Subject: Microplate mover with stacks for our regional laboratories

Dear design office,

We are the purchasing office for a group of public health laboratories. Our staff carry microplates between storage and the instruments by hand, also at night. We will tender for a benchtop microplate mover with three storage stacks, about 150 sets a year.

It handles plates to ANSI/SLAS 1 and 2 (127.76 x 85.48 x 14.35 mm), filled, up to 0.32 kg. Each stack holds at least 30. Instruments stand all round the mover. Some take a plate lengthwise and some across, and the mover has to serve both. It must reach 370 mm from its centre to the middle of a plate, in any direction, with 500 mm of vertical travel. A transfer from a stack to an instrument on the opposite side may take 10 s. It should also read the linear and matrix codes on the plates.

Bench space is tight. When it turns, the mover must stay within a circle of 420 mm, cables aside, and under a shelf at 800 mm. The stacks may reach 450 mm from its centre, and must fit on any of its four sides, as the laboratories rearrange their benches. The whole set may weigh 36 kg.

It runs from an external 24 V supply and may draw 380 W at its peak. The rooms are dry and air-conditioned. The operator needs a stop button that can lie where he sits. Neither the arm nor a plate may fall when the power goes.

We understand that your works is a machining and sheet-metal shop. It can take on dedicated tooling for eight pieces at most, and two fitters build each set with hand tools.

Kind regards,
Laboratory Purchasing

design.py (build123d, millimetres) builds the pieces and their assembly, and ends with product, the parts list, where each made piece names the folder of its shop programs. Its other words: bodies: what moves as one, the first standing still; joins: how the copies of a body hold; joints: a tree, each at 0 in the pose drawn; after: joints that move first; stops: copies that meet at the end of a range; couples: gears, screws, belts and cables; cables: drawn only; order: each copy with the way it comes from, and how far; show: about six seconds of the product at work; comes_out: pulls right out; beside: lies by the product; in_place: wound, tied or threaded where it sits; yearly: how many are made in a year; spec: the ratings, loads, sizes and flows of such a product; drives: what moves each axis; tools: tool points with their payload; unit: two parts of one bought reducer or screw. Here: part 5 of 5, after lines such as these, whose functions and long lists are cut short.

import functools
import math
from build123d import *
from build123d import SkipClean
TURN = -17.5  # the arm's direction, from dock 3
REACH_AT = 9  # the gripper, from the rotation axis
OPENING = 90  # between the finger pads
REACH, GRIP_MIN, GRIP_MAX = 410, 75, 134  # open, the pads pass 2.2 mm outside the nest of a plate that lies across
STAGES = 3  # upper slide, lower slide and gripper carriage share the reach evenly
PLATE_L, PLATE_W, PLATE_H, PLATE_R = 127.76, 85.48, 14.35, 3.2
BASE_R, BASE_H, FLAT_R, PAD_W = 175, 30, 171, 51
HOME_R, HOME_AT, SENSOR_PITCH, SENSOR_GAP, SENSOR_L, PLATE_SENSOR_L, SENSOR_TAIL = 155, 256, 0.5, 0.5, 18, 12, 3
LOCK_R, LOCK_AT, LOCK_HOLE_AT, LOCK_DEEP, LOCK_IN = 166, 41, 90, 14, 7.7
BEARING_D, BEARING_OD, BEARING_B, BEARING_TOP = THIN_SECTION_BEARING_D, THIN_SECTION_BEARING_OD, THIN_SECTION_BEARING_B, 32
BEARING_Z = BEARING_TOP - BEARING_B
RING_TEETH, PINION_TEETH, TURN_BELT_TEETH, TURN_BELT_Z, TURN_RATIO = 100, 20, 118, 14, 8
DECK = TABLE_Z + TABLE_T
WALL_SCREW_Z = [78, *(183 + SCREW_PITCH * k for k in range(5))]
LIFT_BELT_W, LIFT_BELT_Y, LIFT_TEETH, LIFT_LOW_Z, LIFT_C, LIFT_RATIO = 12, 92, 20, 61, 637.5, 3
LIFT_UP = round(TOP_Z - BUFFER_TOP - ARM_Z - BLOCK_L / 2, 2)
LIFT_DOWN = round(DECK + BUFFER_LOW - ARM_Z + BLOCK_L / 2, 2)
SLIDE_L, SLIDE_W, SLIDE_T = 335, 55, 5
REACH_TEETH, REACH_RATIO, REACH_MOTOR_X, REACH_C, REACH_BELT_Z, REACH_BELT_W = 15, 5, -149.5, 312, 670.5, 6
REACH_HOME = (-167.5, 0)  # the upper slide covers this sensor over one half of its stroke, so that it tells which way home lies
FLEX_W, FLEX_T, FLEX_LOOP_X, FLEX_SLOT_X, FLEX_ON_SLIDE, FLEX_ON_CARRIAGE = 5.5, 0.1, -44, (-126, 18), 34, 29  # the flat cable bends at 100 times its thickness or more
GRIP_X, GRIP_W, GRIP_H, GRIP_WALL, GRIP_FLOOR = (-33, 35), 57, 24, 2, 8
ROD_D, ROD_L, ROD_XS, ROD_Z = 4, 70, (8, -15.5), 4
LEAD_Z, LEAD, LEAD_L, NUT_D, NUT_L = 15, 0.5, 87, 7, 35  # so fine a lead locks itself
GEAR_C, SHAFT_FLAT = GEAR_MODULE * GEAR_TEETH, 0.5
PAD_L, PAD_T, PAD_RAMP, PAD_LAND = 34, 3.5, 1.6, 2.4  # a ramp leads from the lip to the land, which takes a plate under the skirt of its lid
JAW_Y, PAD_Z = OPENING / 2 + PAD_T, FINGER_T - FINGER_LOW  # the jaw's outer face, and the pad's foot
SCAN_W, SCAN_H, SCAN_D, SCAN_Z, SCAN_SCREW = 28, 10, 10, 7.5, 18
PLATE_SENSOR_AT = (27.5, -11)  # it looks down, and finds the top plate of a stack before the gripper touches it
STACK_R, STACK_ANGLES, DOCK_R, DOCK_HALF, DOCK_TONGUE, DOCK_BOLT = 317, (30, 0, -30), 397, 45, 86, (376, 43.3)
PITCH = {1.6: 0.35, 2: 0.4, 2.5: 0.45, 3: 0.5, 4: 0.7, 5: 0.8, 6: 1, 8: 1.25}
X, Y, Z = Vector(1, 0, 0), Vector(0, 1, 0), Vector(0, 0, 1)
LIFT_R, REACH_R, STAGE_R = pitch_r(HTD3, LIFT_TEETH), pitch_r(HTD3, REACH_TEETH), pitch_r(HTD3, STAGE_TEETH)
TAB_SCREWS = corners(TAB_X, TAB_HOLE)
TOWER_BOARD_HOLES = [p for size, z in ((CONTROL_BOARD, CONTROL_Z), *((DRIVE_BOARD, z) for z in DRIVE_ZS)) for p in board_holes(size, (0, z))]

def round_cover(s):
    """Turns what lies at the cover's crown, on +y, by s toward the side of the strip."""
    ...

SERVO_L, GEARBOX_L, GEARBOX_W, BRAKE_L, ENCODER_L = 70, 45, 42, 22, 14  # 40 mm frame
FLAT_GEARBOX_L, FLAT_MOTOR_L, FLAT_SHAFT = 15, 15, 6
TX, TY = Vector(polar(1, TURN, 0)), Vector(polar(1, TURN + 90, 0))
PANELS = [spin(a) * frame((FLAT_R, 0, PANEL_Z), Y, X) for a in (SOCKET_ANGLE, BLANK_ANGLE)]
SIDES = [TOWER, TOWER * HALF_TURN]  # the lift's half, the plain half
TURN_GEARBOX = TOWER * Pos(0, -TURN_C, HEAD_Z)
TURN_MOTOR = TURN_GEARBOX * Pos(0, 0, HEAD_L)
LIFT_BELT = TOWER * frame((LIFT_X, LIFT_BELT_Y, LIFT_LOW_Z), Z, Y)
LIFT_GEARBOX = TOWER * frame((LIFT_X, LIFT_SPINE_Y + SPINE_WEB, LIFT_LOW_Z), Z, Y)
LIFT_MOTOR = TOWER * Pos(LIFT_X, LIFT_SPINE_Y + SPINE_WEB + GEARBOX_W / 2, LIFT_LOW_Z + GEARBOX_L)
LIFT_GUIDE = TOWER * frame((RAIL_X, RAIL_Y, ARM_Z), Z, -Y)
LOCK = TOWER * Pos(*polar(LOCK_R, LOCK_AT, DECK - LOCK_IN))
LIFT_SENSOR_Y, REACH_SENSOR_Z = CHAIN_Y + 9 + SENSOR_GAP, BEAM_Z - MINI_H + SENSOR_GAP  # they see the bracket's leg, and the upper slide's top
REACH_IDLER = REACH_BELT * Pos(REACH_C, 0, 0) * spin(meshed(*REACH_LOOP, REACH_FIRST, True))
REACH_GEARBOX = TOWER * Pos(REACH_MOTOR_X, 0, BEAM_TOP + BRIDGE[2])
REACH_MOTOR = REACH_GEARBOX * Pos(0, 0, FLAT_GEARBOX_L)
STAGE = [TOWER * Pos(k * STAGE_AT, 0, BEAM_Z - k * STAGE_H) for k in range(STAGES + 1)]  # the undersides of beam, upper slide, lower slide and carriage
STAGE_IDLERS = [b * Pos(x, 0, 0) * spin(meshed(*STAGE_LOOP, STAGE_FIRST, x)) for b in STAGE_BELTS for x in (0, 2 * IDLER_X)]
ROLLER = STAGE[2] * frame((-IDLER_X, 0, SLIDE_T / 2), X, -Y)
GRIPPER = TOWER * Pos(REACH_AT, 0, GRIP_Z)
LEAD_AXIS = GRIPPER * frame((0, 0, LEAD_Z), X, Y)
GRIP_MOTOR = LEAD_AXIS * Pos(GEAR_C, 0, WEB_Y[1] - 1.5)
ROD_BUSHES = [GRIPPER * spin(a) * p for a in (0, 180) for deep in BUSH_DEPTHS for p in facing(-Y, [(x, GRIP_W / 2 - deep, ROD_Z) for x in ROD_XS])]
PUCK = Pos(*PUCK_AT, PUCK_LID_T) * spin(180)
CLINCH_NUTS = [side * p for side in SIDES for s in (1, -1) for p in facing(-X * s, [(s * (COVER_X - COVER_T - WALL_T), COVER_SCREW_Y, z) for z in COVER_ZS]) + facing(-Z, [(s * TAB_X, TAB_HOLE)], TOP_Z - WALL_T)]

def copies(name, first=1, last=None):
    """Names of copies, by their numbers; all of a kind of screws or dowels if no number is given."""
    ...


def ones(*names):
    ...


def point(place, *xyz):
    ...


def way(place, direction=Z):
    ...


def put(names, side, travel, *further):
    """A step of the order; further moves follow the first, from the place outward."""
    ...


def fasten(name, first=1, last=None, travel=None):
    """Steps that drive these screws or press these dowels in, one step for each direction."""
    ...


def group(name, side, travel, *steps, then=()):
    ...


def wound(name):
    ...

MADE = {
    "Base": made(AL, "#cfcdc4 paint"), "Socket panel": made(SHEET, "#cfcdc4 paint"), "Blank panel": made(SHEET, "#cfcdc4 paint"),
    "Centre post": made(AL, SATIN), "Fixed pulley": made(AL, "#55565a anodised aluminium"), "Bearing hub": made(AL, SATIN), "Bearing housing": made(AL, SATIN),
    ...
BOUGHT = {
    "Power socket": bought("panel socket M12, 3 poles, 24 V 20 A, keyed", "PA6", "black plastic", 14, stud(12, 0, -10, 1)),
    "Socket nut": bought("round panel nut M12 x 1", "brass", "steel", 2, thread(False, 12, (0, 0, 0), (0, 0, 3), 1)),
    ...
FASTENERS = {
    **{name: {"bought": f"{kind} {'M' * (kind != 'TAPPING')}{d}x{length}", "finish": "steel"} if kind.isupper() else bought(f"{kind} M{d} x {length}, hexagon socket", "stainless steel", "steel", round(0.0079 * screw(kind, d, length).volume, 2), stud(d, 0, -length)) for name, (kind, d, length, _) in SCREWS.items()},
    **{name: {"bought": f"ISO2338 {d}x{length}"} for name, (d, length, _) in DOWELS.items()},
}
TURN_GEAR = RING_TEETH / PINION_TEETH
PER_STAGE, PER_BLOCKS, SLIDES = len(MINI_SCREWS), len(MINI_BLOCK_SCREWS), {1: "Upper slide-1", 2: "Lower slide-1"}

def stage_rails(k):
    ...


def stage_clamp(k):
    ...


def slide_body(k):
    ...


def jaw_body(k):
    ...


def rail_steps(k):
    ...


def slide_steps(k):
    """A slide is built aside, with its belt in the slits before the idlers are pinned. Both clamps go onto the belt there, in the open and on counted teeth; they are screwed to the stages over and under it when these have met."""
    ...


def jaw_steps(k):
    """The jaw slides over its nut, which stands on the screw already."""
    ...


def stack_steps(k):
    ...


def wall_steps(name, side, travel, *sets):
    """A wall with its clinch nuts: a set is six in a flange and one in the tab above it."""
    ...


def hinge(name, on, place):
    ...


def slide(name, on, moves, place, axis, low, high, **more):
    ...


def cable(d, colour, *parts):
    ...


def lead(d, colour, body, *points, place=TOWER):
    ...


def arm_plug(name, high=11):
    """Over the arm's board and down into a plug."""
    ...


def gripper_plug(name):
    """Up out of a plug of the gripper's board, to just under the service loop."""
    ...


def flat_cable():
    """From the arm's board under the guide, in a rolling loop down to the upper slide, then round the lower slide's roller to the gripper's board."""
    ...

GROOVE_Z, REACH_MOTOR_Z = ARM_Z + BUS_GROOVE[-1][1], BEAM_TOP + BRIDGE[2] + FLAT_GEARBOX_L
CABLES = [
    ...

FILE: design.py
    lead(4, "green", "arm", *arm_plug("encoder", 16)[::-1], (135, 0, 700), (124, -6, 691), (106, -9, 690), (80, -13, 677), (-90, -13, 677), (-114, 4, 686), (-133, 26, 690), (-145, 34, REACH_MOTOR_Z + FLAT_MOTOR_L + 2.6),
         (REACH_MOTOR_X + 2, 15.4, REACH_MOTOR_Z + FLAT_MOTOR_L + 2.6)),
    lead(2, "black", "arm", *arm_plug("home", 16)[::-1], (166, 6, 700), (166, -20, 690), (164, -20, 670), (100, -24, 670), (-110, -24, 670), (-132, -35, 674), (-154, -35, 685), (REACH_HOME[0], -16, 685),
         (*REACH_HOME, 685), (*REACH_HOME, REACH_SENSOR_Z + SENSOR_L + SENSOR_TAIL)),
    cable(FLEX_T, "white", flat_cable()),
    lead(1, "white", "gripper", *gripper_plug("motor"), (8, 7, GRIP_H - 3.6), (8, 4, GRIP_H - 1.2), (8, -24, GRIP_H - 1.2), (GEAR_C, -24, LEAD_Z + 6), place=GRIPPER),
    lead(1, "white", "gripper", *gripper_plug("scanner"), (-8, 20, GRIP_H - 3.6), (-17, 13, 17), (GRIP_X[0] + 7, 0, 18), (GRIP_X[0] + 7, 0, SCAN_Z + SCAN_H / 2), place=GRIPPER),
    lead(1, "white", "gripper", *gripper_plug("sensor"), (24, 19, GRIP_H - 3.6), (29, 13, 18), (29, -2, 18), (*PLATE_SENSOR_AT, GRIP_H - 1.3), (*PLATE_SENSOR_AT, PLATE_SENSOR_L + SENSOR_TAIL), place=GRIPPER),
]

STAGE_RANGE = ((-REACH - REACH_AT) / STAGES, (REACH - REACH_AT) / STAGES)
GRIP_RANGE = ((GRIP_MIN - OPENING) / 2, (GRIP_MAX - OPENING) / 2)
LOCK_RANGE = [round(mm / PITCH[8] * 360, 1) for mm in (-LOCK_IN, DECK - LOCK_IN - BASE_H + LOCK_DEEP)]
OUT = STACK_R + REACH_AT

product = {
    "name": "Microplate mover with three stacks",
    "yearly": 150,
    "pieces": {**{name: {"folder": name.lower().replace(" ", "_"), **entry} for name, entry in MADE.items()}, **BOUGHT, **FASTENERS},
    "bodies": {
        "base": ["Base-1"],
        "tower": [
            *ones("Turntable", "Slip ring housing", "Main bearing outer ring", "Main bearing balls", "Bearing housing", "Duct cover", "Magnet sensor", "Rotation belt", "Rotation gearbox", "Rotation stator", "Rotation encoder",
                  "Lift spine", "Plain spine", "Top plate", "Plain wall", "Belt wall", "Chain wall", "Control board", "Lift rail", "Lift gearbox", "Lift stator", "Lift brake", "Lift encoder",
                  "Lift idler sleeve", "Idler washer", "Idler nut", "Lift belt", "Buffer standoff", "Buffer spacer", "Guard screw", "Chain anchor", "Housing screw", "Rotation drive screw", "Spine foot screw",
                  "Spine head screw", "Lift rail screw", "Lift drive screw", "Lift idler screw", "Anchor screw", "Tower board screw", "Wall foot screw", "Wall head screw", "Wall screw",
                  "Cover screw", "Slip ring pin", "Spine dowel", "Wide saddle", "Brake resistor", "Resistor screw"),
            "Home sensor-1", *copies("Sensor nut", 1, 2), *copies("Wire saddle", 1, 3), *copies("Lift buffer", 1, 2), *copies("Pulley guard", 1, 2),
            *copies("Clinch nut", 1, len(CLINCH_NUTS)), *copies("Wall standoff", 1, len(WALL_SCREW_Z)), *copies("Cover", 1, 2), *copies("Blue strip", 1, 2),
            *copies("Board standoff", 1, len(TOWER_BOARD_HOLES)), *copies("Drive board", 1, 2), "Chain end-2", "Cable tie-2", *copies("Chain end screw", 3, 4)],
        "shipping screw": ["Shipping screw-1"],
        "rotation pinion": ["Rotation pinion-1", "Rotation gearbox output-1", "Pulley set screw-1"],
        "rotation rotor": ["Rotation rotor-1"],
        "lift pulley": ["Lift pulley-1", "Lift gearbox output-1", "Pulley set screw-2"],
        "lift rotor": ["Lift rotor-1", "Lift brake disc-1"],
        "lift idler": ["Lift idler-1"],
        "arm": [
            *ones("Arm beam", "Cable guide", "Lift block", "Arm bracket", "Lift clamp", "Arm hood", "Plain skirt", "Lift skirt", "Motor bridge", "Reach gearbox", "Reach stator", "Reach encoder", "Reach idler sleeve", "Reach belt",
                  "Bracket screw", "Lift clamp screw", "Tongue screw", "Tongue dowel", "Reach motor screw", "Bridge screw", "Reach idler screw", "Arm board screw", "Cable guide screw", "Hood screw", "Skirt screw", "Bus cover", "Bus cover screw"),
            "Home sensor-2", "Sensor nut-3", *copies("Wire saddle", 4, 5), "Drive board-3", "Chain end-1", "Cable tie-1", *copies("Chain end screw", 1, 2), *copies("Arm standoff", 1, 4), *copies("Guide standoff", 1, 2),
            *copies("Reach buffer", 1, 2), *stage_clamp(1), *stage_rails(0)],
        "reach pulley": ["Reach pulley-1", "Reach gearbox output-1", "Pulley set screw-3"],
        "reach rotor": ["Reach rotor-1"],
        "reach idler": ["Reach idler-1"],
        "upper slide": [*slide_body(1), *ones("Drive post", "Drive post screw"), "Slide grommet-1"],
        "lower slide": slide_body(2),
        **{f"stage idler {k}": [f"Stage idler-{k}"] for k in range(1, 5)},
        "cable roller": ["Cable roller-1"],
        "gripper": [*ones("Gripper carriage", "Gripper body", "Gear web", "Grip motor", "Scanner", "Carriage block screw", "Gripper screw", "Web screw", "Grip motor screw", "Scanner screw",
                          "Plate sensor", "Gripper board", "Gripper board screw"),
                    "Sensor nut-4", "Slide grommet-2", *stage_clamp(4), *copies("Gripper standoff", 1, 2), *copies("Mini block", 9, 12), *copies("Rod bush", 1, len(ROD_BUSHES))],
        "grip pinion": ["Grip motor shaft-1", "Grip pinion-1"],
        "grip screw": ones("Twin screw", "Grip gear", "Jaw stop screw"),
        "first jaw": jaw_body(1),
        "second jaw": jaw_body(2),
    },
    "joins": [  # the other screws of drives, guides and arm take thread locker too
        ["Pulley dowel-1", "Base-1", "press"], ["Platform dowel-1", "Centre post-1", "press"], ["Home magnet-1", "Base-1", "glue"], ["Channel cover-1", "Base-1", "glue"], ["Duct cover-1", "Turntable-1", "glue"],
        ["Teaching plate-1", "Platform-1", "rests"], ["Slip ring pin-1", "Turntable-1", "press"], *[[f"Spine dowel-{k + 1}", ("Lift spine-1", "Plain spine-1")[k // 2], "press"] for k in range(4)],
        *[[f"Clinch nut-{k + 1}", ("Chain wall-1", "Belt wall-1", "Plain wall-1", "Plain wall-1")[k // 7], "press"] for k in range(len(CLINCH_NUTS))],
        *[[f"Blue strip-{k}", f"Cover-{k}", "glue"] for k in (1, 2)],  # an elastic MS polymer, which lets the strip grow on its cover
        *[[c, "Arm beam-1", "press"] for c in copies("Tongue dowel")],
        *[[f"Idler pin-{k}", SLIDES[k], "press"] for k in (1, 2)], *[[f"Fork pin-{k}", f"Idler fork-{k}", "press"] for k in (1, 2)], *[[c, "Gripper body-1", "press"] for c in copies("Rod bush", 1, len(ROD_BUSHES))],
        ["Slide grommet-1", "Upper slide-1", "press"], ["Slide grommet-2", "Gripper carriage-1", "press"], ["Wide saddle-1", "Plain spine-1", "glue"],
        *[[f"Wire saddle-{k}", f"{on}-1", "glue"] for k, on in enumerate(("Lift spine", "Lift spine", "Chain wall", "Arm beam", "Arm beam"), 1)],
        *[[f"Cable tie-{k}", f"Chain end-{k}", "tie"] for k in (1, 2)],
        ["Reach idler screw-1", "Arm beam-1", "glue"], *[[c, "Twin screw-1", "glue"] for c in copies("Jaw stop screw")],  # thread locker
        ["Grip pinion-1", "Grip motor shaft-1", "glue"], ["Grip gear-1", "Twin screw-1", "glue"],  # on flats, with retaining compound
        *[[c, f"Jaw-{k}", "glue"] for k in (1, 2) for c in jaw_body(k)[3:6]],  # nut and rods cure in place, in line with screw and bushes, and with the jaws set evenly on a gauge
        *[[f"Finger pad-{k}", f"Finger-{k}", "glue"] for k in (1, 2)],
        *[[c, "Docking plate-1", "press"] for name in ("Main stack pin", "Stack pin") for c in copies(name, 1, 3)], *[[f"Stack foot-{k}", "Docking plate-1", "rests"] for k in (1, 2, 3)],
    ],
    "joints": [
        {"name": "rotation", "type": "hinge", "on": "base", "moves": "tower", "at": [0, 0, BEARING_Z + BEARING_B / 2], "axis": [0, 0, 1]},
        slide("lift", "tower", "arm", LIFT_GUIDE * Pos(0, 0, 10), Z, LIFT_DOWN, LIFT_UP, after={"reach": 350}),  # with gripper and lower slide beyond the platform; for the last 22 mm the teaching plate is taken off
        # the gripper runs on the lower slide; this joint is the sum of the three stages, whose buffers meet 0.3 mm past their ends, and their caps 3.6 mm
        slide("reach", "arm", "gripper", STAGE[3] * Pos(0, 0, SLIDE_T), TX, -REACH - REACH_AT, REACH - REACH_AT, after={"rotation": -TURN - 90}),
        slide("grip", "gripper", "first jaw", GRIPPER * Pos(0, 0, ROD_Z), TY, *GRIP_RANGE),
        slide("upper slide", "arm", "upper slide", STAGE[0] * Pos(0, 0, -3), TX, *STAGE_RANGE),
        slide("lower slide", "upper slide", "lower slide", STAGE[1] * Pos(0, 0, -3), TX, *STAGE_RANGE),
        slide("second jaw", "gripper", "second jaw", GRIPPER * Pos(0, 0, ROD_Z), -TY, *GRIP_RANGE),
        {"name": "shipping screw", "type": "screw", "on": "tower", "moves": "shipping screw", "at": point(LOCK), "axis": [0, 0, -1], "pitch": PITCH[8], "range": LOCK_RANGE, "comes_out": True,
         "after": {"rotation": LOCK_HOLE_AT - LOCK_AT - TURN}},
        hinge("rotation pinion", "tower", TURN_GEARBOX), hinge("rotation rotor", "tower", TURN_MOTOR * Pos(0, 0, SERVO_L / 2)),
        hinge("lift pulley", "tower", LIFT_GEARBOX), hinge("lift rotor", "tower", LIFT_MOTOR * Pos(0, 0, SERVO_L / 2)), hinge("lift idler", "tower", LIFT_BELT * Pos(LIFT_C, 0, 0)),
        hinge("reach pulley", "arm", REACH_GEARBOX), hinge("reach rotor", "arm", REACH_MOTOR * Pos(0, 0, FLAT_MOTOR_L / 2)), hinge("reach idler", "arm", REACH_IDLER),
        *[hinge(f"stage idler {k + 1}", ("upper slide", "lower slide")[k // 2], place) for k, place in enumerate(STAGE_IDLERS)], hinge("cable roller", "lower slide", ROLLER),
        hinge("grip screw", "gripper", LEAD_AXIS), hinge("grip pinion", "gripper", GRIP_MOTOR),
    ],
    "couples": [
        {"follows": "rotation pinion", "drive": "rotation", "ratio": -TURN_GEAR, "between": ["Rotation pinion-1", "Fixed pulley-1"], "belt": "Rotation belt-1"},
        {"follows": "rotation rotor", "drive": "rotation pinion", "ratio": TURN_RATIO, "between": ["Rotation rotor-1", "Rotation gearbox output-1"], "unit": True},
        {"follows": "lift pulley", "drive": "lift", "ratio": -math.degrees(1 / LIFT_R), "between": ["Lift pulley-1", "Lift clamp-1"], "belt": "Lift belt-1"},
        {"follows": "lift rotor", "drive": "lift pulley", "ratio": LIFT_RATIO, "between": ["Lift rotor-1", "Lift gearbox output-1"], "unit": True},
        {"follows": "lift idler", "drive": "lift pulley", "between": ["Lift pulley-1", "Lift idler-1"], "belt": "Lift belt-1"},
        {"follows": "upper slide", "drive": "reach", "ratio": 1 / STAGES, "between": ["Stage clamp-2", "Stage clamp-4"], "belt": "Stage belt-2"},
        {"follows": "lower slide", "drive": "upper slide", "ratio": 1, "between": ["Stage clamp-3", "Stage clamp-1"], "belt": "Stage belt-1"},
        *[{"follows": f"stage idler {2 * k}", "drive": f"stage idler {2 * k - 1}", "between": copies("Stage idler", 2 * k - 1, 2 * k)[::-1], "belt": f"Stage belt-{k}"} for k in (1, 2)],
        {"follows": "reach pulley", "drive": "upper slide", "ratio": -math.degrees(1 / REACH_R), "between": ["Reach pulley-1", "Drive post-1"], "belt": "Reach belt-1"},
        {"follows": "reach rotor", "drive": "reach pulley", "ratio": REACH_RATIO, "between": ["Reach rotor-1", "Reach gearbox output-1"], "unit": True},
        {"follows": "reach idler", "drive": "reach pulley", "between": ["Reach pulley-1", "Reach idler-1"], "belt": "Reach belt-1"},
        {"follows": "grip screw", "drive": "grip", "ratio": -360 / LEAD, "between": ["Twin screw-1", "Right-hand nut-1"], "unit": True},
        {"follows": "second jaw", "drive": "grip screw", "ratio": -LEAD / 360, "between": ["Left-hand nut-1", "Twin screw-1"], "unit": True},
        {"follows": "grip pinion", "drive": "grip screw", "ratio": -1, "between": ["Grip pinion-1", "Grip gear-1"]},
    ],
    "stops": [
        {"joint": "lift", "at": LIFT_UP, "between": ["Lift block-1", "Lift buffer-2"]},
        {"joint": "lift", "at": LIFT_DOWN, "between": ["Lift block-1", "Lift buffer-1"]},
        {"joint": "shipping screw", "at": LOCK_RANGE[1], "between": ["Shipping screw-1", "Base-1"]},
        {"joint": "grip", "at": GRIP_RANGE[0], "between": ["Right-hand nut-1", "Twin screw-1"]},
        {"joint": "grip", "at": GRIP_RANGE[1], "between": ["Right-hand nut-1", "Jaw stop screw-1"]},
    ],
    "drives": [  # motor torque times ratio, less 12 to 22 % for gearhead and belts; the grip's are at each finger, after 2.4 N of friction in the bushes
        {"joint": "rotation", "by": ["Rotation stator-1", "Rotation rotor-1"], "rated": 11, "peak": 20, "speed": 225},
        {"joint": "lift", "by": ["Lift stator-1", "Lift rotor-1"], "rated": 88, "peak": 160, "speed": 750, "brake": True},
        {"joint": "reach", "by": ["Reach stator-1", "Reach rotor-1"], "rated": 10, "peak": 20, "speed": 1200},
        {"joint": "grip", "by": ["Grip motor-1", "Grip motor shaft-1"], "rated": 8.9, "peak": 12, "speed": 5},
    ],
    "tools": [{"on": "Gripper body-1", "at": point(GRIPPER, 0, 0, PAD_Z + PAD_RAMP + PAD_LAND / 2), "payload_kg": 0.32}],
    "cables": CABLES,
    "order": [
        put("Base-1", Z, 10), put(["Home magnet-1", "Channel cover-1"], Z, 30), put("Centre post-1", Z, 10), *fasten("Post screw"), *fasten("Platform dowel"),
        put(["Slip ring collar-1", "Slip ring housing-1"], Z, 40), *fasten("Collar set screw"),
        *group("sockets", way(PANELS[0]), 20, put("Socket panel-1", Z, 10), put("Power socket-1", way(PANELS[0]), 14), put("Socket nut-1", way(PANELS[0], -Z), 12),
               put("Data socket-1", way(PANELS[0], -Z), 10), put(copies("Jack post", 1, 2), way(PANELS[0]), 8)),
        put("Blank panel-1", way(PANELS[1]), 10), *fasten("Panel screw"),
        *group("docking plate", -X, 45, put("Docking plate-1", Z, 10), put(copies("Main stack pin", 1, 3) + copies("Stack pin", 1, 3), Z, 10)), *fasten("Dock screw"),

        *group("turntable", Z, 50,
               put("Turntable-1", Z, 10),
               *group("main bearing", -Z, 20, put("Bearing housing-1", Z, 10), put(ones("Main bearing outer ring", "Main bearing balls", "Main bearing inner ring"), Z, 15), put("Bearing hub-1", Z, 20)),
               *fasten("Housing screw"), put("Fixed pulley-1", -Z, 20), *fasten("Hub screw"),
               put(ones("Rotation gearbox", "Rotation gearbox output", "Rotation stator", "Rotation rotor", "Rotation encoder"), Z, 40), *fasten("Rotation drive screw"),
               put("Rotation pinion-1", -Z, 30), *fasten("Pulley set screw", 1, 1), wound("Rotation belt-1"), put(["Magnet sensor-1", "Buffer standoff-1"], Z, 12), put(["Sensor nut-1", "Lift buffer-1"], Z, 12),
               *group("lift spine", Z, 20,
                      put("Lift spine-1", Z, 10), *fasten("Spine dowel", 1, 2), put("Lift rail-1", -TY, 20), *fasten("Lift rail screw"), put(copies("Pulley guard", 1, 2), -TY, 30), *fasten("Guard screw"), put("Lift block-1", Z, 80),
                      *group("lift drive", TY, 60, put(ones("Lift gearbox", "Lift gearbox output", "Lift stator", "Lift rotor", "Lift brake", "Lift brake disc", "Lift encoder"), Z, 10),
                             put("Lift pulley-1", -TY, 30), *fasten("Pulley set screw", 2, 2)),
                      *fasten("Lift drive screw"), put(["Lift idler sleeve-1", "Lift idler-1"], -TY, 10), *fasten("Lift idler screw"),
                      put("Idler washer-1", TY, 12), put("Idler nut-1", TY, 12), wound("Lift belt-1"), put(["Home sensor-1", *copies("Wire saddle", 1, 2)], TY, 14), put("Sensor nut-2", TY, 10),
                      put("Arm bracket-1", -TY, 35), *fasten("Bracket screw"), put("Lift clamp-1", -TY, 30), *fasten("Lift clamp screw"), put("Chain end-1", TX, 10), *fasten("Chain end screw", 1, 2),
                      *group("anchor", -TY, 10, put("Chain anchor-1", Z, 10), put("Chain end-2", -TX, 10), *fasten("Chain end screw", 3, 4)), *fasten("Anchor screw"),
                      put(copies("Wall standoff", 1, len(WALL_SCREW_Z)), -TY, 10)),
               *group("plain spine", Z, 20, put("Plain spine-1", Z, 10), *fasten("Spine dowel", 3, 4), put(copies("Board standoff", 1, len(TOWER_BOARD_HOLES)), -TY, 10),
                      put(["Control board-1", "Drive board-1", "Drive board-2"], -TY, 35), *fasten("Tower board screw"), put(["Wide saddle-1", "Brake resistor-1"], -TY, 10), *fasten("Resistor screw")),
               *fasten("Spine foot screw")),
        *fasten("Pulley dowel"), *fasten("Pulley screw"), *fasten("Slip ring pin"),  # the spigot has centred the tower; the pins go in once it stands, and then the leads are laid
        *[{"put": [f"Cable tie-{k}"], "in_place": "tied"} for k in (1, 2)], put("Bus cover-1", TX, 10), *fasten("Bus cover screw"), put("Duct cover-1", Z, 10), put("Platform-1", Z, 10), *fasten("Platform screw"),
        *wall_steps("Plain wall", Z, 700, 2, 3), *wall_steps("Belt wall", -TX, 110, 1), *wall_steps("Chain wall", TX, 80, 0),
        *[put(f"Wall foot screw-{k}", Z, 10, TY * math.copysign(80, y)) for k, (x, y) in enumerate(TAB_SCREWS, 1)], *fasten("Wall screw"), put("Wire saddle-3", TY, 10),
        *group("arm", -Z, 80,
               put("Arm beam-1", Z, 10), *fasten("Tongue dowel"), put("Reach buffer-1", TX, 8), put("Reach buffer-2", -TX, 8), *rail_steps(0), put(["Home sensor-2", *copies("Wire saddle", 4, 5)], Z, 20), put("Sensor nut-3", Z, 12),
               *group("upper slide", -Z, 35, *slide_steps(1)), *fasten("Slide block screw", 1, PER_BLOCKS), *fasten("Stage clamp screw", 1, 2), *rail_steps(1),
               *group("lower slide", -Z, 25, *slide_steps(2)), *fasten("Slide block screw", PER_BLOCKS + 1, 2 * PER_BLOCKS), *fasten("Stage clamp screw", 3, 6), *rail_steps(2),
               put("Drive post-1", Z, 30), *fasten("Drive post screw"),
               *group("carriage", -Z, 20, put("Gripper carriage-1", Z, 10), put("Slide grommet-2", Z, 12)), *fasten("Carriage block screw"), *fasten("Stage clamp screw", 7, 8),
               put(["Upper cap-1", "Slide cap-1"], TX, 12), put(["Upper cap-2", "Slide cap-2"], -TX, 12), *fasten("Cap screw"),
               put(copies("Guide standoff", 1, 2), Z, 10), put("Cable guide-1", Z, 10), *fasten("Cable guide screw"),
               *group("reach drive", Z, 25, put("Motor bridge-1", Z, 10), put(ones("Reach gearbox", "Reach gearbox output", "Reach stator", "Reach rotor", "Reach encoder"), Z, 25), *fasten("Reach motor screw"),
                      put("Reach pulley-1", -Z, 20), *fasten("Pulley set screw", 3, 3)),
               *fasten("Bridge screw"), put(["Reach idler sleeve-1", "Reach idler-1"], Z, 10), *fasten("Reach idler screw"),
               wound("Reach belt-1"),  # it lies round the pulley before the bridge is screwed down
               put(copies("Arm standoff", 1, 4), Z, 10), put("Drive board-3", Z, 10), *fasten("Arm board screw"), then=[TX * 320]),
        *fasten("Tongue screw"), put("Arm hood-1", Z, 60), put(copies("Hood screw", 1, 2), -Z, 40, TX * 150), put(copies("Hood screw", 3, 4), -Z, 40, TX * -150),
        *[put(name, side, 13, TX * 2, Z * -13, TX * 2.5, Z * -67, TX * 320) for name, side in (("Plain skirt-1", -TY), ("Lift skirt-1", TY))], *fasten("Skirt screw"),
        *group("gripper", -Z, 15,
               put("Gripper body-1", Z, 10), *[put(copies("Rod bush", k + 1, k + 2), way(ROD_BUSHES[k], -Z), 30) for k in range(0, len(ROD_BUSHES), 2)],
               put(["Plate sensor-1", *copies("Gripper standoff", 1, 2)], Z, 25), put("Sensor nut-4", Z, 20),
               *group("grip drive", Z, 25, put("Gear web-1", Z, 10), put(["Grip motor-1", "Grip motor shaft-1"], -TY, 15), *fasten("Grip motor screw"), put("Twin screw-1", -TY, 50),
                      put("Grip gear-1", TY, 45), put("Grip pinion-1", TY, 8), put("Right-hand nut-1", TY, 34), put("Left-hand nut-1", -TY, 34)),  # the nuts are run on singly, equally far
               *fasten("Web screw"), put("Gripper board-1", Z, 15), *fasten("Gripper board screw"), put("Scanner-1", -TX, 14), *fasten("Scanner screw"), *jaw_steps(1), *jaw_steps(2), *fasten("Jaw stop screw", travel=12), then=[TX * 220]),
        *fasten("Gripper screw", travel=32),  # before the body goes up, the flat cable is plugged in beside the arm, and its loop is laid in
        *group("top", Z, 20, put("Top plate-1", Z, 10), put("Buffer spacer-1", -Z, 8), put("Lift buffer-2", -Z, 8)), *fasten("Spine head screw"), *fasten("Wall head screw"),
        *[step for k, out in ((1, TY), (2, -TY)) for step in group(f"cover {k}", out, 95, put(f"Cover-{k}", Z, 10), put(f"Blue strip-{k}", way(SIDES[k - 1] * round_cover(110), Y), 10))],
        *fasten("Cover screw"), put("Shipping screw-1", Z, 12),
        *stack_steps(1), *stack_steps(2), *stack_steps(3),
        *group("teaching plate", Z, 10, put("Teaching plate-1", Z, 10), put("Teaching pin-1", Z, 10)),
        *group("puck", Z, 10, put("Puck shell-1", Z, 10), put(["Stop button-1", "Start button-1"], Z, 26), put(copies("Button nut", 1, 2), -Z, 32), put("Puck socket-1", way(PUCK, -Y), 18), put("Puck gland-1", way(PUCK, Y), 12),
               put("Puck lid-1", -Z, 8), *fasten("Puck screw")),
        put("Data plug-1", way(PANELS[0]), 10), *fasten("Plug screw"),
    ],
    "show": [
        {"move": {"rotation": -TURN, "grip": 2}, "seconds": 0.5},
        {"move": {"reach": -OUT}, "seconds": 0.6},
        {"move": {"lift": -480}, "seconds": 0.9},
        {"move": {"grip": (PLATE_W - OPENING) / 2}, "seconds": 0.4},
        {"move": {"lift": 0}, "seconds": 0.9},
        {"move": {"reach": -REACH_AT}, "seconds": 0.5},
        {"move": {"rotation": -TURN - 75, "lift": -330}, "seconds": 0.8},
        {"move": {"reach": REACH - REACH_AT}, "seconds": 0.6},
        {"move": {"lift": -500}, "seconds": 0.4},
        {"move": {"grip": GRIP_RANGE[1]}, "seconds": 0.6},
        {"move": {"lift": -330}, "seconds": 0.4},
        {"move": {"reach": 0, "grip": 0}, "seconds": 0.6},
        {"move": {"rotation": 0, "lift": 0}, "seconds": 0.8},
    ],
    "beside": ["Puck shell-1"],
    "spec": {"grams": 32500, "volts": 24, "watts": 380, "size": [None, None, 720]},
}
